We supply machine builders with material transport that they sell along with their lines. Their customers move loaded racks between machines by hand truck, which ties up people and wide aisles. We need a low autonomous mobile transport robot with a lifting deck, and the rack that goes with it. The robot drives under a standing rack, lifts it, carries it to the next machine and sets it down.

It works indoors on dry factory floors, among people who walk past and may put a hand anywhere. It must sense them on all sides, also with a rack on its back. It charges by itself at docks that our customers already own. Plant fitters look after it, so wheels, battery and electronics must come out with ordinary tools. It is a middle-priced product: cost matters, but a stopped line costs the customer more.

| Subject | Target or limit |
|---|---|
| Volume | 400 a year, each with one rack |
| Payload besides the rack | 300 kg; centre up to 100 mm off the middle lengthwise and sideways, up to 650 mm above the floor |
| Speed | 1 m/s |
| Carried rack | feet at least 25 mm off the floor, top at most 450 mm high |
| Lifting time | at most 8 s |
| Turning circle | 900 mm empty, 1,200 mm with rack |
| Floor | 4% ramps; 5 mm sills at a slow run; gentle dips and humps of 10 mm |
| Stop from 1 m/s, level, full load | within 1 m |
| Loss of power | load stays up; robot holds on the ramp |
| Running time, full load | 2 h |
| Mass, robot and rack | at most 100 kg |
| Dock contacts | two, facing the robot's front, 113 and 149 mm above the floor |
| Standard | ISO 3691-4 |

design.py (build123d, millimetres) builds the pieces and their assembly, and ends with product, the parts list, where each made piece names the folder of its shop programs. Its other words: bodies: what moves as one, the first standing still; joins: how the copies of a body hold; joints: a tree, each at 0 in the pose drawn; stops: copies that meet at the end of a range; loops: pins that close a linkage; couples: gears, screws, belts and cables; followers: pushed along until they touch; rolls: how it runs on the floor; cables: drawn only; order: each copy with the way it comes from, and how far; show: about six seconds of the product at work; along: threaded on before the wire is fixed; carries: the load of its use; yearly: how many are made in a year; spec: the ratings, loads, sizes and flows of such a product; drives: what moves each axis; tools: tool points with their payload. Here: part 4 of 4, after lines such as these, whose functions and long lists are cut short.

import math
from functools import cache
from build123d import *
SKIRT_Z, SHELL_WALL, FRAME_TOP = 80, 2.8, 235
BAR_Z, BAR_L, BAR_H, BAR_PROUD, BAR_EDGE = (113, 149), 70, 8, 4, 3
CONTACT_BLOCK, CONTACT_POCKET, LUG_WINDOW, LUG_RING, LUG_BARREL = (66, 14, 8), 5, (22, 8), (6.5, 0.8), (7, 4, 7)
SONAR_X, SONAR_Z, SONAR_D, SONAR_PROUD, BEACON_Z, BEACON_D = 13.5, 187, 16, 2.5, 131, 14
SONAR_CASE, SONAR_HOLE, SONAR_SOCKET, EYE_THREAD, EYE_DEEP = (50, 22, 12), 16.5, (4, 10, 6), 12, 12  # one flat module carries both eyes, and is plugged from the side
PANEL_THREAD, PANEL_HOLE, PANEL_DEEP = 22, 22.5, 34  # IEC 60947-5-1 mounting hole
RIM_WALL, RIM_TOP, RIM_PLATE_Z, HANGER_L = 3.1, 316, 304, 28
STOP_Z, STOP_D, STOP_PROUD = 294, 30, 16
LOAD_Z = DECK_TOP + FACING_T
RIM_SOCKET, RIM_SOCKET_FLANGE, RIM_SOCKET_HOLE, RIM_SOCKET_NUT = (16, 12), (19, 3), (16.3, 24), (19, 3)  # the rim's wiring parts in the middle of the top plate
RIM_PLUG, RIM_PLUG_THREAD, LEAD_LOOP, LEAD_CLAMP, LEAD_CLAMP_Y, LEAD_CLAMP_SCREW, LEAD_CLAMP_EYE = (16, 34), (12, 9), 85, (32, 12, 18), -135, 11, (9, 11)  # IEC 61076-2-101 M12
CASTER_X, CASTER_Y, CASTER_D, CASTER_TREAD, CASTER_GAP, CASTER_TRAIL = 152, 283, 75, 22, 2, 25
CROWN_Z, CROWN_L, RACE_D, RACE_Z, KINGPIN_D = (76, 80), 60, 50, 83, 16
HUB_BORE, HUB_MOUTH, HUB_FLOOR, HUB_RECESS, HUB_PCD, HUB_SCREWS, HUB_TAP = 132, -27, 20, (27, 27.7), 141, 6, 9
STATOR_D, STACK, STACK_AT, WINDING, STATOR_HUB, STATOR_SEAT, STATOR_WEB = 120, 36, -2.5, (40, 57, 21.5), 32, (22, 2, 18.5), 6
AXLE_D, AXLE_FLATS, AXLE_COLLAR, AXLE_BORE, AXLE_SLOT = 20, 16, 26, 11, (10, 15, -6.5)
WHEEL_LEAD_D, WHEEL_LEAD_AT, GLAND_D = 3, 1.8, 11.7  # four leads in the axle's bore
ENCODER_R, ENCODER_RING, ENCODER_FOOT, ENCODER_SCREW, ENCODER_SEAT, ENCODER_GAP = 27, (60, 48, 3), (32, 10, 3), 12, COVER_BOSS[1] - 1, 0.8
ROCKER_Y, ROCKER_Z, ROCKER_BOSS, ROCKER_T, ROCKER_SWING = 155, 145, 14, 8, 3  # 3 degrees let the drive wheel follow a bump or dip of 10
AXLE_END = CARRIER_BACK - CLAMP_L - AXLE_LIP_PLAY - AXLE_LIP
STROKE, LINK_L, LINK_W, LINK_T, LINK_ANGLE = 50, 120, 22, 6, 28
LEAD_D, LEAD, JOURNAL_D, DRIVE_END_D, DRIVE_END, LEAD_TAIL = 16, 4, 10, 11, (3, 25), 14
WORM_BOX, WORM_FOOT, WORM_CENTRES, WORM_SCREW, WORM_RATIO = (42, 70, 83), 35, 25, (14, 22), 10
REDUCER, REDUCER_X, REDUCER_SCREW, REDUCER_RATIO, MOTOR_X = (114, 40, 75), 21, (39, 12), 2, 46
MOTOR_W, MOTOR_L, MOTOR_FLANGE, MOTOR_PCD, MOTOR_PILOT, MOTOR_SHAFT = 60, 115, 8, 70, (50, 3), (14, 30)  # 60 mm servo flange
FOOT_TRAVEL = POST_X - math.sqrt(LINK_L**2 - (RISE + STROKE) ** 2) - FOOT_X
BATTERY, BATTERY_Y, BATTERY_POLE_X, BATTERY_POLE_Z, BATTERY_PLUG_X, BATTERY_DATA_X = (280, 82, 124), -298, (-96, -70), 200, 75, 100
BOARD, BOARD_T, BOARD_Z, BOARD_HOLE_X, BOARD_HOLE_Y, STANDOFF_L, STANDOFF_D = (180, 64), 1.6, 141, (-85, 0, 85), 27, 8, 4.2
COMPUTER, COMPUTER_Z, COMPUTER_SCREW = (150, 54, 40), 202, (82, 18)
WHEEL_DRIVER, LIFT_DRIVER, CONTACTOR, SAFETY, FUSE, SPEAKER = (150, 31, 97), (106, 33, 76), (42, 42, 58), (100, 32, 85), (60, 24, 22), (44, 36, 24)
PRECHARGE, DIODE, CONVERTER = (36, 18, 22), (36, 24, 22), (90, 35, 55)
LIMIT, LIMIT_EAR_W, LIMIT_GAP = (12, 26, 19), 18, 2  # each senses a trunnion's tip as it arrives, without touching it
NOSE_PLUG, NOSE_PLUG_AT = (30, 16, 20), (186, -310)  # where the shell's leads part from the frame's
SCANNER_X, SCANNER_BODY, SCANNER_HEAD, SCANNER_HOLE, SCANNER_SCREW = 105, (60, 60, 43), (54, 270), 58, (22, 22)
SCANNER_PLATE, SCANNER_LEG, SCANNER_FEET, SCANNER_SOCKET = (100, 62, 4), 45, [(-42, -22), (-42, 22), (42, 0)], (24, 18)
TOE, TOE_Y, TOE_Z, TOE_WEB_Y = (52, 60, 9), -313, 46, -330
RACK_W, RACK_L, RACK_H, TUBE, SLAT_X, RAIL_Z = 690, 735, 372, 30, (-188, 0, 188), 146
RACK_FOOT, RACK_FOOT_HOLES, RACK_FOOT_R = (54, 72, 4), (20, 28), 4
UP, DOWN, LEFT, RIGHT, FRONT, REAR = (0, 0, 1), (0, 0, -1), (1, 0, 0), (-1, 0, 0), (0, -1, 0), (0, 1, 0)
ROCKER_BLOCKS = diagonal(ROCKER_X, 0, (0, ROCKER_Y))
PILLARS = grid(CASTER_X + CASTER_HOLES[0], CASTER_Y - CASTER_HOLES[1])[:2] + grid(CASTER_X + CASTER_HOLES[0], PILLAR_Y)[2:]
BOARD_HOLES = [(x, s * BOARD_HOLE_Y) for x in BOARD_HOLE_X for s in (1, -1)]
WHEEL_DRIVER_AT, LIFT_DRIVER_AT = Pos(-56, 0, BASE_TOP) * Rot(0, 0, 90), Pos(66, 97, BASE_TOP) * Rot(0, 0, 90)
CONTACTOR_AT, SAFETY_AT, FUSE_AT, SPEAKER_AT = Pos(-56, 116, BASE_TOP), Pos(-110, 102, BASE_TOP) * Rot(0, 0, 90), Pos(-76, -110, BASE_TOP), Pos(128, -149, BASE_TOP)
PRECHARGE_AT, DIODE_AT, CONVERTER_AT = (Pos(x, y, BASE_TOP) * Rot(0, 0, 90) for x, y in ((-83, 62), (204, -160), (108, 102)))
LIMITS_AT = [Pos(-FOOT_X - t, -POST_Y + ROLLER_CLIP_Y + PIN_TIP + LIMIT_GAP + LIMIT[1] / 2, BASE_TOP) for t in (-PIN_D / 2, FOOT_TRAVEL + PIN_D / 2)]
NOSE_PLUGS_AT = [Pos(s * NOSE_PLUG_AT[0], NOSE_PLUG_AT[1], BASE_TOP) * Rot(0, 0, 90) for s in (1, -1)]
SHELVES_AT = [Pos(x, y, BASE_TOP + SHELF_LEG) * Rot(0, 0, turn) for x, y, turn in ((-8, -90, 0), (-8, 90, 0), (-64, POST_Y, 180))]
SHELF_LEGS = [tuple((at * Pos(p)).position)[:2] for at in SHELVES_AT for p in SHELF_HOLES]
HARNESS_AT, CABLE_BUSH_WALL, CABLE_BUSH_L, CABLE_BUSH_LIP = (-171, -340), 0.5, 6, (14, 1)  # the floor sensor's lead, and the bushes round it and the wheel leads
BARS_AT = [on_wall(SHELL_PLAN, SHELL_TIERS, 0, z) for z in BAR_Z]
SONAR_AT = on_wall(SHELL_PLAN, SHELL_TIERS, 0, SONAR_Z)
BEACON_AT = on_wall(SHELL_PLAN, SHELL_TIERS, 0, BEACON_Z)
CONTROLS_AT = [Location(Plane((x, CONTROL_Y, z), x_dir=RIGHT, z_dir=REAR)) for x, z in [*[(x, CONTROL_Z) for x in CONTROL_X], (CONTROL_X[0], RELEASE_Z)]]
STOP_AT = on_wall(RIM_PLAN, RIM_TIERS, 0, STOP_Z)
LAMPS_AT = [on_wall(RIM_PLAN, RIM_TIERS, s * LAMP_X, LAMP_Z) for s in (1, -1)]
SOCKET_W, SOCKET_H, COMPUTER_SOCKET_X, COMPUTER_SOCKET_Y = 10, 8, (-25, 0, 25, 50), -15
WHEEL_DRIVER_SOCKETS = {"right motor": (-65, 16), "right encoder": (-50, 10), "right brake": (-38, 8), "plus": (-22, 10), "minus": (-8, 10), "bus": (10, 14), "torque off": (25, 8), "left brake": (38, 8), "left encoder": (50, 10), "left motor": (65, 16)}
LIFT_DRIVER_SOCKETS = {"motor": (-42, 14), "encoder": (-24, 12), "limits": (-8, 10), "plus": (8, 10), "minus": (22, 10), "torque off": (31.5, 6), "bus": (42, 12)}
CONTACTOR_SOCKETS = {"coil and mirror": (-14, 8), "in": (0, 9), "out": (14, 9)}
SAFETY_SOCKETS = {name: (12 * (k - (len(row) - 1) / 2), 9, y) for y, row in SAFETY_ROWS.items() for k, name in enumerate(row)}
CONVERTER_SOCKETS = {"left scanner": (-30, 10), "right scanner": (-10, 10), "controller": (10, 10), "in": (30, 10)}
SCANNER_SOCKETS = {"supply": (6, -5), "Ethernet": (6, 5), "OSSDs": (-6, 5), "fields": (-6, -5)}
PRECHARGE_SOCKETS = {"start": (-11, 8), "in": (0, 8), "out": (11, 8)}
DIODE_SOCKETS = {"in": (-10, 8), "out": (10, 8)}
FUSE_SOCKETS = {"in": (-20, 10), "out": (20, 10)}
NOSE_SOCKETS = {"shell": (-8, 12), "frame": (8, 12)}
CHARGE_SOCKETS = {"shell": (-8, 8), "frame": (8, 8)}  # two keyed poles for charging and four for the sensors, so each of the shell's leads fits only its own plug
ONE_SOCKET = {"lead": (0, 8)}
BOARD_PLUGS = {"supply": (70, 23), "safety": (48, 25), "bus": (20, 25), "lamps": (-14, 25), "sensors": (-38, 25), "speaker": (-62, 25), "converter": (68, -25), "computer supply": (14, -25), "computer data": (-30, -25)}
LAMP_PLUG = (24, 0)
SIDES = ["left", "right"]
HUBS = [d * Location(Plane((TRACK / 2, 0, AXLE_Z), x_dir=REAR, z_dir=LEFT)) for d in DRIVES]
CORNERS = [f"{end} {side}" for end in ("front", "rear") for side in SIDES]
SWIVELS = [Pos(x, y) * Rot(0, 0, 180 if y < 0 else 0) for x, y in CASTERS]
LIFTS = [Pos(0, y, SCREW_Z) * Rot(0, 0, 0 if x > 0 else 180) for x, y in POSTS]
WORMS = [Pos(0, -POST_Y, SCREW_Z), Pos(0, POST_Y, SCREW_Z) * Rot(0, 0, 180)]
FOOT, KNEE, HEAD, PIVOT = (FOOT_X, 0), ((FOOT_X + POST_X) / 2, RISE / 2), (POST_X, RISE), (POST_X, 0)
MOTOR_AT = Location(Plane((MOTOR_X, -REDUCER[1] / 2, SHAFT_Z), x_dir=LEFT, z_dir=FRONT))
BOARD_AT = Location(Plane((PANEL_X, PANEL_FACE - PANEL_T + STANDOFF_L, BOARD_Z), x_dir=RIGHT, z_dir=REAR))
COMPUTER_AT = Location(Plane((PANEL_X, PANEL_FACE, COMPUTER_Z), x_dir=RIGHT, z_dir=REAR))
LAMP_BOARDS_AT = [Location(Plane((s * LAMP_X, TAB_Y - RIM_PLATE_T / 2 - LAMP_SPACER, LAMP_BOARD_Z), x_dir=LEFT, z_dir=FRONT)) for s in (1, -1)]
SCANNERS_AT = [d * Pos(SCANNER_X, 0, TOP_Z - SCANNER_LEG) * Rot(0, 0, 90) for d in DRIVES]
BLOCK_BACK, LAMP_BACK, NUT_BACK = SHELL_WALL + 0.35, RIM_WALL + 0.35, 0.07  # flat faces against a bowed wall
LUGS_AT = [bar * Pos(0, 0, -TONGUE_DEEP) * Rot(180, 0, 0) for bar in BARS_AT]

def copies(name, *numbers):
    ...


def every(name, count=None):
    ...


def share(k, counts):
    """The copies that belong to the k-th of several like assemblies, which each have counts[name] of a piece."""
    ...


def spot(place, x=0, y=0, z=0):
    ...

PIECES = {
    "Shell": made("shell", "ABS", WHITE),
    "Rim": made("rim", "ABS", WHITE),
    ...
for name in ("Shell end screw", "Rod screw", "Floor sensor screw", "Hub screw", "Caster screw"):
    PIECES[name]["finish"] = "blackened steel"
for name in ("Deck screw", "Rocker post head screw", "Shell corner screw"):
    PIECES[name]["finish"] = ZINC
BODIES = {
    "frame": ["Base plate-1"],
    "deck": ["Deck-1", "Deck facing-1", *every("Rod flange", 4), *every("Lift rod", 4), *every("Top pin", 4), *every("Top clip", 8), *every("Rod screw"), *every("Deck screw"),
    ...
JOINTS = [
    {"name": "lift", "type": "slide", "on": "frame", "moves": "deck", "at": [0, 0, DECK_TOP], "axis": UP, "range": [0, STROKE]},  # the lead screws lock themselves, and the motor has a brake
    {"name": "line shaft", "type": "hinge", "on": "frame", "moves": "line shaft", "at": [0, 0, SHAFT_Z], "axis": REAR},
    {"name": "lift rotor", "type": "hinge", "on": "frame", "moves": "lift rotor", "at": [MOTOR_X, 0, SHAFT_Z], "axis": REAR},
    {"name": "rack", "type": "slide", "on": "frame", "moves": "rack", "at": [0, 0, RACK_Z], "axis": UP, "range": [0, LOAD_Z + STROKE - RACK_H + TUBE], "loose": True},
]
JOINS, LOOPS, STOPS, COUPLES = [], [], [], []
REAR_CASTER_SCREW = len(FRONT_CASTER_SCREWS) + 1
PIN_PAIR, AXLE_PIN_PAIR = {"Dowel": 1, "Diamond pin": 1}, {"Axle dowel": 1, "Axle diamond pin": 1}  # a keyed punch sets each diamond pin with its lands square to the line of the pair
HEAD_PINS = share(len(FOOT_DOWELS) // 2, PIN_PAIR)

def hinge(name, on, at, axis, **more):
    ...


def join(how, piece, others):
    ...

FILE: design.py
for k, side in enumerate(SIDES):
    n = k + 1
    BODIES[f"{side} carrier"] = share(k, {"Carrier": 1, "Axle": 1, "Wheel stator": 1, "Stator key": 1, "Axle gland": 1, "Slot bush": 1, "Hub bearing inner ring": 1, "Cover bearing inner ring": 1, "Encoder head": 1, "Encoder screw": 2, "Brake": 1, "Brake screw": 3,
                                          "Axle block": 1, "Axle dowel": 1, "Axle diamond pin": 1, "Axle cap": 1, "Axle block screw": 2, "Axle cap screw": 2, "Mudguard": 1, "Mudguard screw": 2, "Rocker arm": 1, "Rocker tube": 1, "Caster seat": 1, "Rocker bush": 2})
    BODIES[f"{side} carrier"] += [f"Caster plate-{n + 2}", *copies("Caster screw", *range(REAR_CASTER_SCREW + 4 * k, REAR_CASTER_SCREW + 4 * n))]
    BODIES[f"{side} wheel"] = share(k, {"Hub": 1, "Tyre": 1, "Hub cover": 1, "Hub screw": HUB_SCREWS, "Wheel rotor": 1, "Hub bearing outer ring": 1, "Cover bearing outer ring": 1, "Lip seal": 1, "Encoder ring": 1, "Brake hub": 1, "Brake disc": 1})
    JOINTS.append({"name": f"{side} suspension", "type": "hinge", "on": "frame", "moves": f"{side} carrier", "at": [*ROCKER_BLOCKS[k], ROCKER_Z], "axis": LEFT, "range": [-ROCKER_SWING, ROCKER_SWING], "holds_by": "load"})  # the floor sets it
    hinge(f"{side} wheel", f"{side} carrier", spot(HUBS[k]), LEFT)
    STOPS += [{"joint": f"{side} suspension", "at": s * ROCKER_SWING, "between": [f"Carrier-{n}", f"Rebound ring-{n}"]} for s in (-1, 1)]
    join("weld", f"Rocker tube-{n}", [f"Carrier-{n}", f"Rocker arm-{n}"])  # MAG welds, in a jig
    join("weld", f"Rocker arm-{n}", [f"Caster seat-{n}"])
    join("press", f"Carrier-{n}", [f"Rocker bush-{2 * n - 1}"])
    join("press", f"Rocker arm-{n}", [f"Rocker bush-{2 * n}"])
    join("press", f"Rocker post-{n + 2}", [*share(k, PIN_PAIR), HEAD_PINS[k]])
    join("press", f"Rocker block-{n}", share(k + 2, PIN_PAIR))
    join("press", f"Axle block-{n}", share(k, AXLE_PIN_PAIR))
    join("press", f"Rocker pin-{n}", [f"Rebound ring-{n}"])
    join("press", f"Axle-{n}", [f"{name}-{n}" for name in ("Wheel stator", "Stator key", "Axle gland", "Slot bush")])
    join("press", f"Hub-{n}", [f"Hub bearing outer ring-{n}"])
    join("glue", f"Hub-{n}", [f"Wheel rotor-{n}"])  # retaining compound under the magnet ring
    join("overmould", f"Hub-{n}", [f"Tyre-{n}"])
    join("press", f"Hub cover-{n}", [f"Cover bearing outer ring-{n}", f"Lip seal-{n}", f"Brake hub-{n}"])  # the brake hub with retaining compound
    join("glue", f"Hub cover-{n}", [f"Encoder ring-{n}"])
    join("glue", "Rim-1", [f"Lamp window-{n}"])

for k, end in enumerate(("front", "rear")):
    BODIES[f"{end} screws"] = share(k, {"Worm wheel": 1, "Right-hand screw": 1, "Left-hand screw": 1, "Screw key": 2, "Screw shim": 2, "Thrust bearing washer": 2, "Lock nut": 2})
    hinge(f"{end} screws", "frame", spot(WORMS[k]), LEFT)

for k, corner in enumerate(CORNERS):
    n, pair, lift = k + 1, k // 2 + 1, LIFTS[k]
    end, hand, out = corner.split()[0], ("Right-hand", "Left-hand")[k % 2], (LEFT, RIGHT)[k % 2]
    foot, knee, head, pivot = (spot(lift, x, 0, z) for x, z in (FOOT, KNEE, HEAD, PIVOT))
    BODIES[f"{corner} swivel"] = [f"Caster fork-{n}"]
    hinge(f"{corner} swivel", "frame" if end == "front" else f"{SIDES[k % 2]} carrier", spot(SWIVELS[k], z=RACE_Z), UP)
    BODIES[f"{corner} foot"] = [f"{hand} nut-{pair}", *share(k, {"Trunnion block": 1, "Nut screw": 2, "Roller inner ring": 2, "Roller clip": 2})]
    JOINTS.append({"name": f"{corner} foot", "type": "slide", "on": "frame", "moves": f"{corner} foot", "at": foot, "axis": out, "range": [0, FOOT_TRAVEL]})
    BODIES[f"{corner} long links"] = share(k, {"Long link": 2, "Long link bush": 4, "Middle pin": 1, "Middle clip": 2})
    hinge(f"{corner} long links", f"{corner} foot", foot, REAR)
    LOOPS.append({"between": [f"{corner} long links", "deck"], "at": head, "axis": REAR})
    COUPLES.append({"follows": f"{end} screws", "drive": f"{corner} foot", "ratio": -360 / LEAD, "between": [f"{hand} screw-{pair}", f"{hand} nut-{pair}"], "unit": True})
    for i, letter in enumerate("AB"):
        m = 2 * k + i + 1
        BODIES[f"{corner} caster wheel {letter}"] = [f"Caster wheel-{m}"]
        hinge(f"{corner} caster wheel {letter}", f"{corner} swivel", spot(SWIVELS[k], 0, CASTER_TRAIL, CASTER_D / 2), LEFT)
        BODIES[f"{corner} roller {letter}"] = [f"Roller outer ring-{m}"]
        hinge(f"{corner} roller {letter}", f"{corner} foot", foot, REAR)
        BODIES[f"{corner} short link {letter}"] = [f"Short link-{m}", *copies("Short link bush", 4 * k + i + 1, 4 * k + i + 3)]
        hinge(f"{corner} short link {letter}", "frame", pivot, REAR)
        LOOPS.append({"between": [f"{corner} short link {letter}", f"{corner} long links"], "at": knee, "axis": REAR})
        for link in ("Long link", "Short link"):
            join("press", f"{link}-{m}", copies(f"{link} bush", 4 * k + i + 1, 4 * k + i + 3))
        join("press", f"Middle pin-{n}", [f"Long link-{m}"])
        join("press", f"Pivot block-{n}", [f"Pivot stub-{m}"])
        join("press", f"Post-{n}", [f"Post bush-{m}"])
    join("press", f"Lift rod-{n}", [f"Top pin-{n}"])
    join("press", f"Pivot block-{n}", [f"Journal bush-{n}"])
    join("glue", f"Pivot block-{n}", [f"Lift buffer-{n}"])
    join("press", f"{hand} screw-{pair}", [f"Screw key-{n}"])
    join("weld", f"Rack leg-{n}", [f"Rack foot-{n}", f"Rack rail-{k % 2 + 1}", f"Rack end-{pair}", f"Rack side-{k % 2 + 1}"])  # MAG welds
    join("weld", f"Rack end-{pair}", [f"Rack side-{k % 2 + 1}"])
for k in range(2):
    join("weld", f"Rack end-{k + 1}", share(k, {"Rack slat": len(SLAT_X)}))
    COUPLES.append({"follows": "line shaft", "drive": f"{('front', 'rear')[k]} screws", "ratio": WORM_RATIO, "between": [f"Worm-{k + 1}", f"Worm wheel-{k + 1}"], "unit": True})
COUPLES.append({"follows": "lift rotor", "drive": "line shaft", "ratio": -REDUCER_RATIO, "between": ["Reducer pinion-1", "Reducer output-1"], "unit": True})
join("weld", "Rack cross bar-1", every("Rack slat", 2 * len(SLAT_X)) + every("Rack side", 2))
join("press", "Board bracket-1", every("Board standoff", len(BOARD_HOLES)))
join("press", "Base plate-1", ["Cable bush-1"])
join("glue", "Shell-1", ["Sonar-1"])
join("glue", "Deck-1", ["Deck facing-1"])
join("glue", "Battery strap-1", ["Battery pad-1"])


def step(names, way=None, travel=None):
    names = [names] if isinstance(names, str) else names
    return {"put": names, **({"from": list(way), "travel": travel} if way else {})}


def back(way):
    return tuple(-v for v in way)


def drive_steps(k):
    """A rocker comes down over its block and is pinned; the hub motor, built on the bench, slides into it from the side, and comes out again when the cap is off."""
    n, out, top = k + 1, (LEFT, RIGHT)[k], (REAR, FRONT)[k]
    one, inside = lambda *names: [f"{name}-{n}" for name in names], back(out)
    return [
        {"group": f"stator {n}", "steps": [step(one("Axle")), step(one("Stator key", "Slot bush"), top, 20), step(one("Wheel stator"), out, 50), step(one("Encoder head"), inside, 100), step(share(k, {"Encoder screw": 2}), inside, 20)]},
        {"group": f"cover {n}", "steps": [step(one("Hub cover")), step(one("Cover bearing inner ring", "Cover bearing outer ring"), out, 25), step(one("Lip seal"), inside, 15), step(one("Brake hub"), inside, 15), step(one("Encoder ring"), out, 15)]},
        {"group": f"rocker {n}", "steps": [step(one("Carrier")), step(one("Rocker tube"), out, 20), step(one("Rocker arm"), out, 20), step(one("Caster seat"), DOWN, 20)]},
        {"group": f"axle block {n}", "steps": [step(one("Axle block")), step(share(k, AXLE_PIN_PAIR), out, 15)]},
        {"group": f"carrier {n}", "steps": [
            step(f"@rocker {n}"), step(f"Rocker bush-{2 * n - 1}", out, 12), step(f"Rocker bush-{2 * n}", inside, 12),
            step(one("Brake", "Brake disc"), out, 30), step(share(k, {"Brake screw": 3}), inside, 20), step(one("Mudguard"), UP, 30), step(share(k, {"Mudguard screw": 2}), out, 20),
            step(f"@axle block {n}", inside, 45), step(share(k, {"Axle block screw": 2}), inside, 45)]},
        {"group": f"drive {n}", "steps": [
            step(one("Hub")), step(one("Tyre"), out, 60), step(one("Hub bearing inner ring", "Hub bearing outer ring"), inside, 60), step(one("Wheel rotor"), inside, 50), step(f"@stator {n}", inside, 60),
            step(f"@cover {n}", inside, 90), step(share(k, {"Hub screw": HUB_SCREWS}), inside, 20), step(one("Axle gland"), inside, 15)]},  # the cover goes on with liquid gasket
        step(f"@carrier {n}", UP, 200), step(copies("Rocker pin", n, n + 2), out, 90), step(copies("Rocker pin screw", n, n + 2), DOWN, 35), step(one("Rebound ring"), inside, 12),
        step(f"@drive {n}", out, 150), step(one("Axle cap"), DOWN, 90), step(share(k, {"Axle cap screw": 2}), DOWN, 100),
    ]

def lift_steps(k):
    """One corner of the lift, built on the bench."""
    n, pair, hand, out = k + 1, k // 2 + 1, ("Right-hand", "Left-hand")[k % 2], (LEFT, RIGHT)[k % 2]
    sides = list(zip((2 * k + 1, 2 * k + 2), (REAR, FRONT) if k % 2 == 0 else (FRONT, REAR), (4 * k + 1, 4 * k + 2)))
    return [
        *[{"group": f"{link} {m}", "steps": [step(f"{link}-{m}"), step(copies(f"{link} bush", b, b + 2), back(way), 15)]} for link in ("Long link", "Short link") for m, way, b in sides],
        {"group": f"pivot {n}", "steps": [step(f"Pivot block-{n}"), step(f"Journal bush-{n}", back(out), 25), step(f"Lift buffer-{n}", back(out), 20), *[step(f"Pivot stub-{m}", way, 25) for m, way, _ in sides]]},
        {"group": f"rod {n}", "steps": [step(f"Lift rod-{n}"), step(f"Top pin-{n}", REAR, 55)]},
        {"group": f"linkage {n}", "steps": [
            step([f"{hand} screw-{pair}", f"{hand} nut-{pair}"]), step(f"Screw key-{n}", UP, 15), step(f"Trunnion block-{n}", out, 170), step(share(k, {"Nut screw": 2}), out, 40), step(f"Screw shim-{n}", out, 70), step(f"@pivot {n}", out, 70),
            step([f"Thrust bearing seat-{n}", f"Thrust bearing washer-{n}"], out, 35), step(f"Lock nut-{n}", out, 25),
            step(f"@Long link {sides[0][0]}", sides[0][1], 30), step(f"Middle pin-{n}", sides[1][1], 85), step(f"@rod {n}", sides[1][1], 25), step(f"@Long link {sides[1][0]}", sides[1][1], 30),
            *[s for m, way, _ in sides for s in (step(f"@Short link {m}", way, 20), step([f"Roller inner ring-{m}", f"Roller outer ring-{m}"], way, 20))],
            step(share(k, {"Roller clip": 2, "Middle clip": 2, "Stub clip": 2, "Top clip": 2}), UP, 16)]},
    ]


ORDER = [
    step("Base plate-1"), step("Cable bush-1", DOWN, 15),
    {"group": "train", "steps": [
        step(["Reducer housing-1", "Reducer pinion-1", "Reducer output-1"]), step(["Lift motor-1", "Lift rotor-1"], FRONT, 45), step(every("Motor screw"), FRONT, 25),
        *[s for k, way in enumerate((FRONT, REAR)) for s in (
            step(f"Coupling-{2 * k + 1}", way, 130), step(f"Drive shaft-{k + 1}", way, 30), step(f"Coupling-{2 * k + 2}", way, 30), step(share(k, {"Worm housing": 1, "Worm": 1, "Worm wheel": 1}), way, 30))],
        step(every("Set screw"), UP, 15)]},
    step("@train", UP, 60), step(every("Reducer screw"), DOWN, 20),
    step(every("Shim", 2), DOWN, 20), step("Keel-1", DOWN, 40), step(every("Keel screw") + every("Worm gearbox screw"), DOWN, 20),
    *[s for k in range(4) for s in (*lift_steps(k), step(f"@linkage {k + 1}", (LEFT, RIGHT)[k % 2], 250))],
    *[{"group": f"rocker post {k + 3}", "steps": [step(f"Rocker post-{k + 3}"), step(share(k, PIN_PAIR), DOWN, 15), step(HEAD_PINS[k], UP, 15)]} for k in range(2)],
    *[{"group": f"rocker block {k + 1}", "steps": [step(f"Rocker block-{k + 1}"), step(share(k + 2, PIN_PAIR), DOWN, 15)]} for k in range(2)],
    step(every("Rocker post", 2), UP, 20), *[step(f"@rocker {name}", UP, 20) for name in ("post 3", "post 4", "block 1", "block 2")], step(every("Rocker post foot screw"), DOWN, 25),
    *drive_steps(0), *drive_steps(1),
    *[step(share(k, {"Caster plate": 1, "Caster fork": 1, "Caster wheel": 2}), DOWN, 40) for k in range(4)],
    step(every("Caster screw"), DOWN, 20),
    step(["Wheel driver-1", "Lift driver-1", "Contactor-1", "Precharge module-1", "Charge diode-1", "Safety controller-1", "Converter-1", "Main fuse-1", "Speaker-1", *every("Limit switch", 2), "Charge plug-1", "Nose plug-1"], UP, 150),
    step(every("Unit screw") + every("Limit screw"), UP, 15),
    step(every("Shelf leg", len(SHELF_LEGS)), UP, 15), step(every("Harness shelf", len(SHELVES_AT)), UP, 30), step(every("Shelf screw"), UP, 15),
    {"group": "controls", "steps": [step("Control panel-1"), step(["Main switch-1", "Reset button-1", "Charging socket-1", "Brake release-1"], REAR, 45), step(copies("Panel nut", 2, 3, 4, 5), FRONT, 40)]},
    {"group": "bracket", "steps": [step("Board bracket-1"), step(every("Board standoff", len(BOARD_HOLES)), FRONT, 15)]},
    step("@bracket", UP, 60), step("@controls", UP, 60), step(every("Bracket screw"), UP, 140), step(["Control board-1", "Computer-1"], REAR, 60), step(every("Board screw") + every("Computer screw"), REAR, 15),
    {"group": "strap", "steps": [step("Battery strap-1"), step("Battery pad-1", DOWN, 135)]},
    {"group": "battery", "steps": [step("Battery tray-1"), step("Battery-1", UP, 20), step("@strap", UP, 140)]},
    {"group": "toe", "steps": [step("Toe bracket-1"), step("Floor sensor-1", DOWN, 15), step(every("Floor sensor screw"), UP, 15)]},
    step("@toe", DOWN, 40), step(every("Toe screw"), DOWN, 15),
    step(every("Pillar", len(PILLARS)), UP, 140), step(every("Pillar foot screw"), DOWN, 30),
    *[{"group": f"post {n}", "steps": [step(f"Post-{n}"), step(f"Post bush-{2 * n - 1}", DOWN, 40), step(f"Post bush-{2 * n}", UP, 40)]} for n in range(1, 5)],
    *[{"group": f"scanner {k + 1}", "steps": [step(f"Scanner plate-{k + 1}"), step(share(k, {"Scanner": 1, "Scanner leg": 3}), UP, 20), step(share(k, {"Scanner screw": 7}), DOWN, 15)]} for k in range(2)],
    {"group": "top", "steps": [
        step("Top plate-1"), step("Rim socket-1", UP, 20), step("Socket nut-1", DOWN, 15), *[step(f"@post {n}", UP, 20) for n in range(1, 5)], step(every("Post screw"), DOWN, 20),
        step("@scanner 1", DOWN, 55), step("@scanner 2", DOWN, 55), step(every("Scanner leg screw"), UP, 20)]},
    step("@top", UP, 140), step(every("Pillar head screw") + every("Rocker post head screw"), UP, 25),
    step(every("Pivot screw"), DOWN, 25),  # only now, when each corner has found its place under its post; then the limit switches are set
    step("@battery", FRONT, 130), step(every("Strap screw"), UP, 150),
    {"group": "shell", "steps": [
        step("Shell-1"), *[{"put": [name], "from": spot(Location((0, 0, 0), at.orientation), z=way), "travel": travel} for name, at, way, travel in [
            ("Sonar-1", SONAR_AT, -1, 15), ("Dock receiver-1", BEACON_AT, 1, 30), ("Sensor nut-1", BEACON_AT, -1, 25),
            *[(f"{name}-{i + 1}", at, way, 35) for name, way in (("Charging bar", 1), ("Contact block", -1)) for i, at in enumerate(BARS_AT)], *[(f"Bar screw-{i + 1}", BARS_AT[i // 2], -1, 35) for i in range(4)],
            *[(f"{name}-{i + 1}", at, -1, 20) for name in ("Ring lug", "Lug screw") for i, at in enumerate(BARS_AT)]]]]},
    step("@shell", UP, 240), step(every("Shell washer", 4), UP, 10), step(every("Shell end screw") + every("Shell corner screw"), UP, 15),
    {"group": "rim plate", "steps": [
        step("Rim plate-1"), step(every("Lamp spacer", 4), FRONT, 10), step(every("Lamp board", 2), FRONT, 10), step(every("Lamp screw"), FRONT, 15),
        step([*every("Hanger", 4), "Lead clamp-1"], DOWN, 10), step(every("Hanger screw", 4) + every("Lead clamp screw"), UP, 15)]},
    {"group": "rim", "steps": [
        step("Rim-1"), *[{"put": [name], "from": spot(Location((0, 0, 0), at.orientation), z=way), "travel": travel} for name, at, way, travel in [
            ("Lamp window-1", LAMPS_AT[0], -1, 15), ("Lamp window-2", LAMPS_AT[1], -1, 15), ("Stop button-1", STOP_AT, 1, 45), ("Panel nut-1", STOP_AT, -1, 40)]]]},
    {"group": "deck", "steps": [
        step("Deck-1"), step("Deck facing-1", UP, 10), step(every("Rod flange", 4), DOWN, 20), step(every("Deck screw"), UP, 20),
        step("@rim plate", DOWN, 20), step(every("Rim plate screw"), DOWN, 15), step("@rim", DOWN, 50), step(copies("Hanger screw", 5, 6, 7, 8), DOWN, 15)]},
    step("Rim plug-1", UP, 15),  # on its slack leads, while the deck hangs over the rods
    step("@deck", UP, 45), step(every("Rod screw"), UP, 35),
    {"group": "rack", "steps": [
        step("Rack cross bar-1"), step(every("Rack slat", 6), UP, 40), step(every("Rack end", 2), UP, 40), step(every("Rack side", 2), UP, 40),
        step(every("Rack leg", 4), DOWN, 20), step(every("Rack rail", 2), DOWN, 160), step(every("Rack foot", 4), DOWN, 20)]},
    step("@rack", UP, 340),
]


def lead(d, finish, *corners):
    """A cable through corners, each bent to a radius of 3.5 diameters. A corner lies on the frame, or is (body, point)."""
    owners = [c[0] if isinstance(c[0], str) else "frame" for c in corners]
    points = [Vector(c[1] if isinstance(c[0], str) else c) for c in corners]
    ways = [(b - a).normalized() for a, b in zip(points, points[1:])]
    through = [(owners[0], points[0], ways[0])]
    for owner, point, a, b in zip(owners[1:], points[1:], ways, ways[1:]):
        reach = 3.5 * d * math.tan(math.radians(a.get_angle(b)) / 2)
        through += [(owner, point - a * reach, a), (owner, point + b * reach, b)] if reach > 0.1 else [(owner, point, a)]
    through.append((owners[-1], points[-1], ways[-1]))
    return {"d": d, "finish": finish, "through": [[owner, [round(v, 2) for v in p], [round(v, 3) for v in w]] for owner, p, w in through]}


def plugged(at, size, sockets):
    """For a unit: the two corners by which a cable drops into a socket from height z."""
    def corners(name, z, along=0, aside=0):
        x, y, top = spot(at, sockets[name][0] + along, sum(sockets[name][2:]) + aside, size[2] + SOCKET_H)
        return [(x, y, z), (x, y, top)]
    return corners


def behind(at, deep, reach, y=0):
    """The two corners by which a cable meets the back of a panel fitting."""
    return [spot(at, 0, y, -deep - reach), spot(at, 0, y, -deep)]


def to_board(name, y, aside=0):
    x, face, z = spot(BOARD_AT, BOARD_PLUGS[name][0] + aside, BOARD_PLUGS[name][1], BOARD_T + 2)
    return [(x, y, z), (x, face, z)]


def to_computer(k, y):
    x, face, z = spot(COMPUTER_AT, COMPUTER_SOCKET_X[k], COMPUTER_SOCKET_Y, COMPUTER[2] + 2)
    return [(x, y, z), (x, face, z)]


def from_scanner(k, name, reach):
    y, z = SCANNER_SOCKETS[name]
    return [spot(SCANNERS_AT[k], -SCANNER_BODY[0] / 2 - SOCKET_H - x, y, SCANNER_SOCKET[1] + z) for x in (0, reach)]


def from_rim_socket(x, z):
    return [(x, 0, FRAME_TOP - RIM_SOCKET[1]), (x, 0, z)]


def to_sonar(reach):
    return [spot(SONAR_AT, -SONAR_CASE[0] / 2 - SONAR_SOCKET[0] - x, 0, -BLOCK_BACK - SONAR_CASE[2] / 2) for x in (reach, 0)]


def rim_lead(d, finish, x, dz, *corners):
    """From the plug through a slack bight, which takes the stroke, to the clamp under the rim plate, and on through corners on the deck."""
    z = RIM_PLATE_Z - LEAD_CLAMP_EYE[1] + dz
    on_deck = [(1.8 * x - 44, -50, z), (x, LEAD_CLAMP_Y + 22, z), (x, LEAD_CLAMP_Y - 22, z), *corners]
    return lead(d, finish, (x, dz, FRAME_TOP + RIM_SOCKET_FLANGE[1] + RIM_PLUG[1]), (x, dz, z), *[("deck", p) for p in on_deck])


def from_battery(x, y, aside=0):
    return [(x + aside, BATTERY_Y + BATTERY[1] / 2 + SOCKET_H, BATTERY_POLE_Z), (x + aside, y, BATTERY_POLE_Z)]


wheel_driver, lift_driver = plugged(WHEEL_DRIVER_AT, WHEEL_DRIVER, WHEEL_DRIVER_SOCKETS), plugged(LIFT_DRIVER_AT, LIFT_DRIVER, LIFT_DRIVER_SOCKETS)
contactor, fuse = plugged(CONTACTOR_AT, CONTACTOR, CONTACTOR_SOCKETS), plugged(FUSE_AT, FUSE, FUSE_SOCKETS)
safety, converter = plugged(SAFETY_AT, SAFETY, SAFETY_SOCKETS), plugged(CONVERTER_AT, CONVERTER, CONVERTER_SOCKETS)
speaker, limits = plugged(SPEAKER_AT, SPEAKER, ONE_SOCKET), [plugged(at, LIMIT, ONE_SOCKET) for at in LIMITS_AT]
precharge, diode = plugged(PRECHARGE_AT, PRECHARGE, PRECHARGE_SOCKETS), plugged(DIODE_AT, DIODE, DIODE_SOCKETS)
charge_plug, sensor_plug = (plugged(at, NOSE_PLUG, sockets) for at, sockets in zip(NOSE_PLUGS_AT, (CHARGE_SOCKETS, NOSE_SOCKETS)))
RED, BLUE, ORANGE, GREY, YELLOW, DARK = "#c0281e plastic", "#2b62c4 plastic", "#e07b1a plastic", "#8d9298 plastic", "#e8c21c plastic", "black rubber"
SPEAKER_WAY = [(59, -149, 186), (59, 90, 186), (-64, 90, 187), (-64, 315, 187), (102, 318, 178)]


def from_hub(k, i):
    """The corners by which a phase (0 to 2) or the encoder's lead (3) leaves a hub motor through its axle."""
    a, b = (WHEEL_LEAD_AT * s for s in [(-1, -1), (1, 1), (1, -1), (-1, 1)][i])
    turn, rise = AXLE_SLOT[2] + 1.5 - 1.1 * a, AXLE_END - 14 + b
    end = [(ENCODER_FOOT[0] / 2, ENCODER_R - 4, 0), (ENCODER_R + 3, b, turn)] if i == 3 else [(WINDING[0], b, turn)]
    return [(f"{SIDES[k]} carrier", spot(HUBS[k], *p)) for p in (*end, (a, b, turn), (a, b, rise), (a, 56, rise))]


def from_brake(k):
    """The corners by which a brake's lead climbs its carrier and crosses it beside the scanner."""
    return [(f"{SIDES[k]} carrier", spot(HUBS[k], *p)) for p in ((30, 36.2, -45), (62, 62, -45), (62, 98, -45), (62, 98, -66))]


# Rails, all:
#   25.6 V, 40 A: battery, main fuse, main switch; 6 mm2. It feeds the control board (a short tap to its 3 A fuse), the brake release (its own 3 A breaker), and through the contactor the two drivers.
#   24 V drive rail, 40 A: contactor to wheel driver (6 mm2) and lift driver (4 mm2). The precharge module fills their capacitors before the contactor closes.
#   24 V regulated, 2 A: converter module, behind the board's fuse; for both scanners and the safety controller, so the OSSDs give 22 V or more into 24 V inputs at any state of charge.
#   12 V, 3 A: converter on the control board, for computer, lamps and the front sensors. 5 V and 3.3 V, 0.5 A: the board's own logic.
#   29.2 V, 10 A: charging bars (by the two-pole charge plug and the charge diode, so they are never live from within) or rear socket to the battery's fused charge port; 2.5 mm2.
# Loads and inputs:
#   Each wheel motor (3 x 2.5 mm2), its encoder and its brake: wheel driver. Lift motor with brake, its encoder and both limit switches: lift driver.
#   Both drivers, the safety controller and the battery's charge counter: CAN from the control board. Scanners: Ethernet to the computer. Computer: 12 V and a serial line from the board.
#   Sonar, dock receiver and floor sensor: one four-wire bus from the board, by the four-pole nose plug. Lamps (by the rim plug) and speaker: outputs of the board.
#   Safety controller. In, on two channels each: stop button (by the rim plug), the OSSDs of each scanner, the pilot loop through charging socket and brake release,
#   and both wheel encoders, tapped at the driver's plugs; also the lift's two limit switches. Out: the field set of each scanner, torque off for each driver, and the contactor.
#   It chooses the fields from the speed, the way and the lift's end that it measures itself. The computer can only ask for a smaller field or for the lift's, and gets it once the wheels are that slow:
#     travel, to 1.0 m/s: 900 ahead, since the brakes alone stop 390 kg in 550. Slow, to 0.3 m/s, also in reverse and on ramps: 250 ahead. Turning on the spot: 100 beyond the swept circle.
#     With the deck down these reach 100 beyond the shell's sides; with the deck up, 100 beyond the rack's, and leave out its four legs.
#     creep, to 0.1 m/s, into and out of a rack: 100 ahead and 540 wide, between legs that are 630 apart. Dock, to 0.05 m/s and for 5 s at most: the same without the strip before the nose.
#     lift, with the wheels at rest: the slot all round and on to an arm's length past the rack, without its four legs, so a hand under the rim or anyone seen in reach of the closing gap stops it. The lift driver has torque only in this field.
#   A broken field or too high a speed: the drivers brake for 0.5 s, then lose their torque-off inputs, and all three brakes fall in. It restarts by itself, with a tone, 2 s after the field is clear.
#   The controller watches that stop by the encoders (IEC 61800-5-2 SS1-r): once a wheel lags a ramp of 0.9 m/s2 by 0.1 s, torque goes off and the brakes fall in at once.
#   Stop button or pilot loop: the same, and the contactor drops too. Only the reset button restarts it then, and only if the contactor's mirror contact has closed.
#   Brake release: it feeds both wheel brakes past contactor and driver, so that a stopped robot can be pushed aside; a flat battery is woken by the cable charger.
CABLES = [
    lead(5, RED, *from_battery(BATTERY_POLE_X[0], -160), *fuse("in", 185)),
    lead(5, RED, *fuse("out", 174)[::-1], (-91, -108, 174), *behind(CONTROLS_AT[0], PANEL_DEEP, 63, 6)),
    lead(5, RED, *contactor("in", 187, aside=2)[::-1], (-56, 278, 187), *behind(CONTROLS_AT[0], PANEL_DEEP, 33, -6)),
    lead(5, RED, *contactor("out", 200, -2, -2)[::-1], (-30, 86, 200), (-33, 30, 196), (-26, 4, 198), (-14, -22, 222), *wheel_driver("plus", 222)),
    lead(4, RED, *contactor("out", 184, 2.5, 2)[::-1], (-10, 105, 199), *lift_driver("plus", 199)),
    lead(5, DARK, *from_battery(BATTERY_POLE_X[1], -190), (-12, -110, 210), (-12, -50, 227), *wheel_driver("minus", 227, -2)),
    lead(4, DARK, *wheel_driver("minus", 216, 2.5)[::-1], (-24, 12, 216), (-8, 40, 190), (10, 119, 192), *lift_driver("minus", 196, -2)),
    lead(2.5, RED, *behind(CONTROLS_AT[0], PANEL_DEEP, 24)[::-1], (-60, 281, 184), (-38, 281, 184), *to_board("supply", 284, 2.5)),
    lead(2.5, DARK, *lift_driver("minus", 192, 2)[::-1], (30, 146, 177), (-45, 215, 168), (-45, 289, 168), *to_board("supply", 289, -2.5)),
    *[lead(2, finish, *precharge(name, z)[::-1], *contactor(pole, z, along, aside)) for finish, name, pole, z, along, aside in (
        (YELLOW, "start", "coil and mirror", 181, 0, -3), (RED, "in", "in", 175, 0, -3), (RED, "out", "out", 170, 3, -3))],
    # Each wheel lead hangs free between carrier and driver
    lead(WHEEL_LEAD_D, ORANGE, *from_hub(0, 0), (80, 49, 179), (80, 60, 182), (80, 60, 217), *wheel_driver("left motor", 217, -5)),
    lead(WHEEL_LEAD_D, ORANGE, *from_hub(0, 1), (92, 65, 164), (92, 65, 217), *wheel_driver("left motor", 217)),
    lead(WHEEL_LEAD_D, ORANGE, *from_hub(0, 2), (88, 70, 168), (88, 70, 217), *wheel_driver("left motor", 217, 5)),
    lead(WHEEL_LEAD_D, GREY, *from_hub(0, 3), (85, 56, 181), (85, 56, 217), *wheel_driver("left encoder", 217, aside=-2.5)),
    lead(3, BLUE, *from_brake(0), (60, 38, 217), *wheel_driver("left brake", 217, aside=-2.5)),
    lead(WHEEL_LEAD_D, ORANGE, *from_hub(1, 0), (-79, -60, 183), (-79, -60, 217), *wheel_driver("right motor", 217, 5)),
    lead(WHEEL_LEAD_D, ORANGE, *from_hub(1, 1), (-85, -65, 154), (-85, -65, 217), *wheel_driver("right motor", 217)),
    lead(WHEEL_LEAD_D, ORANGE, *from_hub(1, 2), (-80, -70, 158), (-80, -70, 217), *wheel_driver("right motor", 217, -5)),
    lead(WHEEL_LEAD_D, GREY, *from_hub(1, 3), (-84, -57, 180), (-84, -57, 217), *wheel_driver("right encoder", 217, aside=2.5)),
    lead(3, BLUE, *from_brake(1), (-59, -81, 196), (-59, -81, 219), *wheel_driver("right brake", 219, aside=2.5)),
    # Lift, bus, safety circuit and lamps
    lead(6, ORANGE, spot(MOTOR_AT, 0, MOTOR_W / 2 + 8, MOTOR_L - 45), spot(MOTOR_AT, 0, MOTOR_W / 2 + 38, MOTOR_L - 45), *lift_driver("motor", 202)),
    lead(4, GREY, spot(MOTOR_AT, 0, MOTOR_W / 2 + 8, MOTOR_L - 15), spot(MOTOR_AT, 0, MOTOR_W / 2 + 24, MOTOR_L - 15), (32, -90, 188), (32, 60, 194), *lift_driver("encoder", 194)),
    *[lead(3, GREY, *limit("lead", 166 + 6 * i)[::-1], (18 + 4 * i, -126 - 8 * i, 174 + 6 * i), (18 + 4 * i, 76 - 4 * i, 180), *lift_driver("limits", 198, 2 - 4 * i)) for i, limit in enumerate(limits)],
    lead(3, BLUE, *from_battery(BATTERY_DATA_X, -150), (60, -70, 211), (14, -34, 211), (-32, 6, 211), *wheel_driver("bus", 211, -4)),
    lead(3, BLUE, *wheel_driver("bus", 214, 3)[::-1], (-26, 24, 211), (-14, 50, 202), (0, 136, 204), *lift_driver("bus", 204, -2)),
    lead(3, BLUE, *lift_driver("bus", 194, 2)[::-1], (30, 158, 186), (10, 170, 176), (-49, 215, 174), (-49, 297, 170), *to_board("bus", 297)),
    lead(3, YELLOW, *safety("coil and mirror", 205)[::-1], *contactor("coil and mirror", 205, aside=2)),
    lead(3, YELLOW, *safety("wheel torque off", 217)[::-1], *wheel_driver("torque off", 217)),
    lead(3, YELLOW, *safety("lift torque off", 207)[::-1], *lift_driver("torque off", 207)),
    lead(3, BLUE, *safety("board", 210)[::-1], (-50, 120, 210), (-50, 287, 210), (-50, 287, 172), *to_board("safety", 287)),
    lead(3, YELLOW, *safety("reset", 210)[::-1], (-86, 132, 210), (-86, 282, 209), (-88, 282, 168), *behind(CONTROLS_AT[1], PANEL_DEEP, 29)),
    lead(3, YELLOW, *safety("pilot", 205)[::-1], (-86, 144, 205), (-86, 261, 205), (-86, 261, 175), *behind(CONTROLS_AT[2], PANEL_DEEP, 50, 7)),
    lead(2.5, YELLOW, *behind(CONTROLS_AT[2], PANEL_DEEP, 14, -7)[::-1], (-130, 297, 140), *behind(CONTROLS_AT[3], PANEL_DEEP, 14, -6)),
    lead(2.5, RED, *behind(CONTROLS_AT[0] * Pos(6, 0), PANEL_DEEP, 12)[::-1], *behind(CONTROLS_AT[3] * Pos(6, 0), PANEL_DEEP, 12)),
    lead(3, BLUE, *behind(CONTROLS_AT[3], PANEL_DEEP, 24, 4)[::-1], (-89, 287, 174), (-84, 287, 213), (-84, 70, 216), *wheel_driver("left brake", 217, aside=2.5)),
    lead(2.5, BLUE, *wheel_driver("left brake", 216, 3)[::-1], (-53, -4, 216), (-46, -22, 215), *wheel_driver("right brake", 215, -3)),
    lead(4, YELLOW, *from_rim_socket(-3, 202), (-3, 102, 208), *safety("stop", 208)),
    lead(3, GREY, *from_rim_socket(3, 206), (3, 107, 207), (-45, 107, 211), (-45, 301, 211), (-45, 301, 166), *to_board("lamps", 301)),
    rim_lead(4, YELLOW, 0, -1.8, (-30, -260, STOP_Z), (-24, -290, STOP_Z), *behind(STOP_AT, PANEL_DEEP, 11)),
    *[rim_lead(2.5, GREY, 1.7 * s, 2.2, (s * 70, -262, 290), (at.position.X + 42, -284, 286), spot(at, 42, LAMP_PLUG[1], BOARD_T + 4), spot(at, *LAMP_PLUG, BOARD_T + 2)) for s, at in zip((1, -1), LAMP_BOARDS_AT)],
    *[lead(1.6, finish, *speaker("lead", 186 + 1.3 * s, 1.2 * s)[::-1], *[(x, y, z + 1.3 * s) for x, y, z in SPEAKER_WAY], *to_board("speaker", 318 + s, -1.2 * s)) for s, finish in ((1, RED), (-1, DARK))],
    # Regulated 24 V, scanners, and what the safety controller chooses their fields by
    lead(3, DARK, *to_board("converter", 285)[::-1], (-54, 285, 116), (-54, 285, 192), (-54, 132, 192), *converter("in", 192)),
    lead(3, DARK, *converter("left scanner", 175)[::-1], (108, -55, 175), *from_scanner(0, "supply", 17)[::-1]),
    lead(3, DARK, *converter("right scanner", 195)[::-1], (-85, 93, 195), *from_scanner(1, "supply", 55)[::-1]),
    lead(3, DARK, *converter("controller", 195)[::-1], *safety("supply", 205)),
    lead(3, YELLOW, *from_scanner(0, "OSSDs", 25), (52, -63, 212), (52, 96, 212), *safety("left scanner", 212)),
    lead(3, YELLOW, *from_scanner(1, "OSSDs", 33), *safety("right scanner", 197)),
    lead(3, YELLOW, *from_scanner(0, "fields", 17), (48, -55, 196), (48, 84, 215), *safety("left fields", 221)),
    lead(3, YELLOW, *from_scanner(1, "fields", 53), (-116, 93, 220), *safety("right fields", 221)),
    lead(4, BLUE, *from_scanner(0, "Ethernet", 20), (56, -58, 209), (56, 101, 209), (-45, 101, 216), (-45, 321, 216), (-45, 321, 187), *to_computer(2, 321)),
    lead(4, BLUE, *from_scanner(1, "Ethernet", 47), (-51, 85, 216), (-51, 322, 216), (10, 322, 216), *to_computer(3, 322)),
    lead(3, YELLOW, *wheel_driver("left encoder", 221, aside=2.5)[::-1], (-59, 78, 221), *safety("left speed", 221)),
    lead(3, YELLOW, *wheel_driver("right encoder", 222, aside=-2.5)[::-1], (-65, 66, 222), *safety("right speed", 222)),
    lead(3, YELLOW, *lift_driver("limits", 220, aside=-3.5)[::-1], (-103, 89, 220), *safety("lift ends", 220)),
    # Computer, front sensors and charging
    lead(3, DARK, *to_board("computer supply", 326)[::-1], *to_computer(1, 326)),
    lead(3, GREY, *to_board("computer data", 326)[::-1], *to_computer(0, 326)),
    lead(3, GREY, *sensor_plug("frame", 171, 2.5)[::-1], (-171, -299, 180), (-171, -152, 180), (-30, -152, 180), (-30, 198, 180), (-43, 219, 176), (-43, 304, 175), *to_board("sensors", 304)),
    lead(3, GREY, *sensor_plug("shell", 218, -2.5)[::-1], (-150, -346, 212), (-130, -351, 160), (-80, -354, SONAR_Z), *to_sonar(20)),
    lead(3, GREY, *sensor_plug("shell", 210, 2.5)[::-1], (-156, -342, 204), (-140, -345, BEACON_Z), *behind(BEACON_AT, EYE_DEEP, 11)),
    lead(3, GREY, *sensor_plug("frame", 140, -2.5)[::-1], (-172, -314, 140), (*HARNESS_AT, 136), (*HARNESS_AT, 81), (-70, -324, 85), (-42, -300, 84), (0, -287, 76), (0, -287, TOE_Z + TOE[2])),
    lead(3, DARK, *from_battery(BATTERY_PLUG_X, -168, 4), (168, -165, 160), (168, -276, 160), *charge_plug("frame", 160, 2.5)),
    lead(3, RED, *from_battery(BATTERY_PLUG_X, -156, -4), (170, -150, 170), *diode("out", 165)),
    lead(3, RED, *diode("in", 165)[::-1], (204, -280, 165), *charge_plug("frame", 165, -2.5)),
    *[lead(3, (DARK, RED)[i], *charge_plug("shell", 210 + 8 * i, 2.5 - 5 * i)[::-1], (156 - 6 * i, -343, 204 + 6 * i), (140 - 8 * i, -346, BAR_Z[i] + 10), *[spot(at, LUG_BARREL[0], 0, LUG_BARREL[2] + z) for z in (11, 0)]) for i, at in enumerate(LUGS_AT)],
    lead(5, DARK, *from_battery(BATTERY_PLUG_X, -200), (75, -140, 222), (-24, -140, 222), (-24, -140, 180), (-24, 250, 180), (-133, 255, 180), *behind(CONTROLS_AT[2], PANEL_DEEP, 56)),
]

product = {
    "name": "Autonomous mobile transport robot with lifting deck and rack",
    "yearly": 400,
    "pieces": PIECES,
    "bodies": BODIES,
    "joins": JOINS,
    "joints": JOINTS,
    "stops": STOPS,
    "loops": LOOPS,
    "couples": COUPLES,
    "followers": [{"joint": "rack", "between": ["Rack cross bar-1", "Deck facing-1"], "toward": -1}],
    "cables": CABLES,
    "rolls": {"along": FRONT, "wheels": [[f"{side} wheel", f"Tyre-{k + 1}"] for k, side in enumerate(SIDES)]
              + [[f"{corner} caster wheel {letter}", f"Caster wheel-{2 * k + i + 1}"] for k, corner in enumerate(CORNERS) for i, letter in enumerate("AB")]},
    "drives": [
        *[{"joint": f"{side} wheel", "by": [f"Wheel stator-{k + 1}", f"Wheel rotor-{k + 1}"], "rated": 12, "peak": 30, "speed": 675, "brake": True} for k, side in enumerate(SIDES)],
        {"joint": "lift", "by": ["Lift motor-1", "Lift rotor-1"], "rated": 3600, "peak": 7000, "speed": 9, "brake": True},
    ],
    "tools": [{"on": "Deck-1", "at": [0, 0, LOAD_Z], "payload_kg": 300}],
    "carries": [{"on": ["Deck-1"], "newtons": 3140}],  # payload and rack
    "order": ORDER,
    "show": [
        {"light": True, "seconds": 0.3},
        {"move": {"lift": STROKE}, "seconds": 1.5},
        {"move": {"lift": STROKE, "roll": 150, "front left swivel": 180, "front right swivel": -180}, "seconds": 1},
        {"move": {"lift": STROKE, "roll": 700}, "seconds": 2},
        {"move": {"lift": 0}, "seconds": 1.5},
    ],
    "spec": {"grams": 80000, "size": [RACK_W - TUBE + RACK_FOOT[0], RACK_L - TUBE + RACK_FOOT[1], RACK_H], "volts": 25.6, "watts": 700},
}
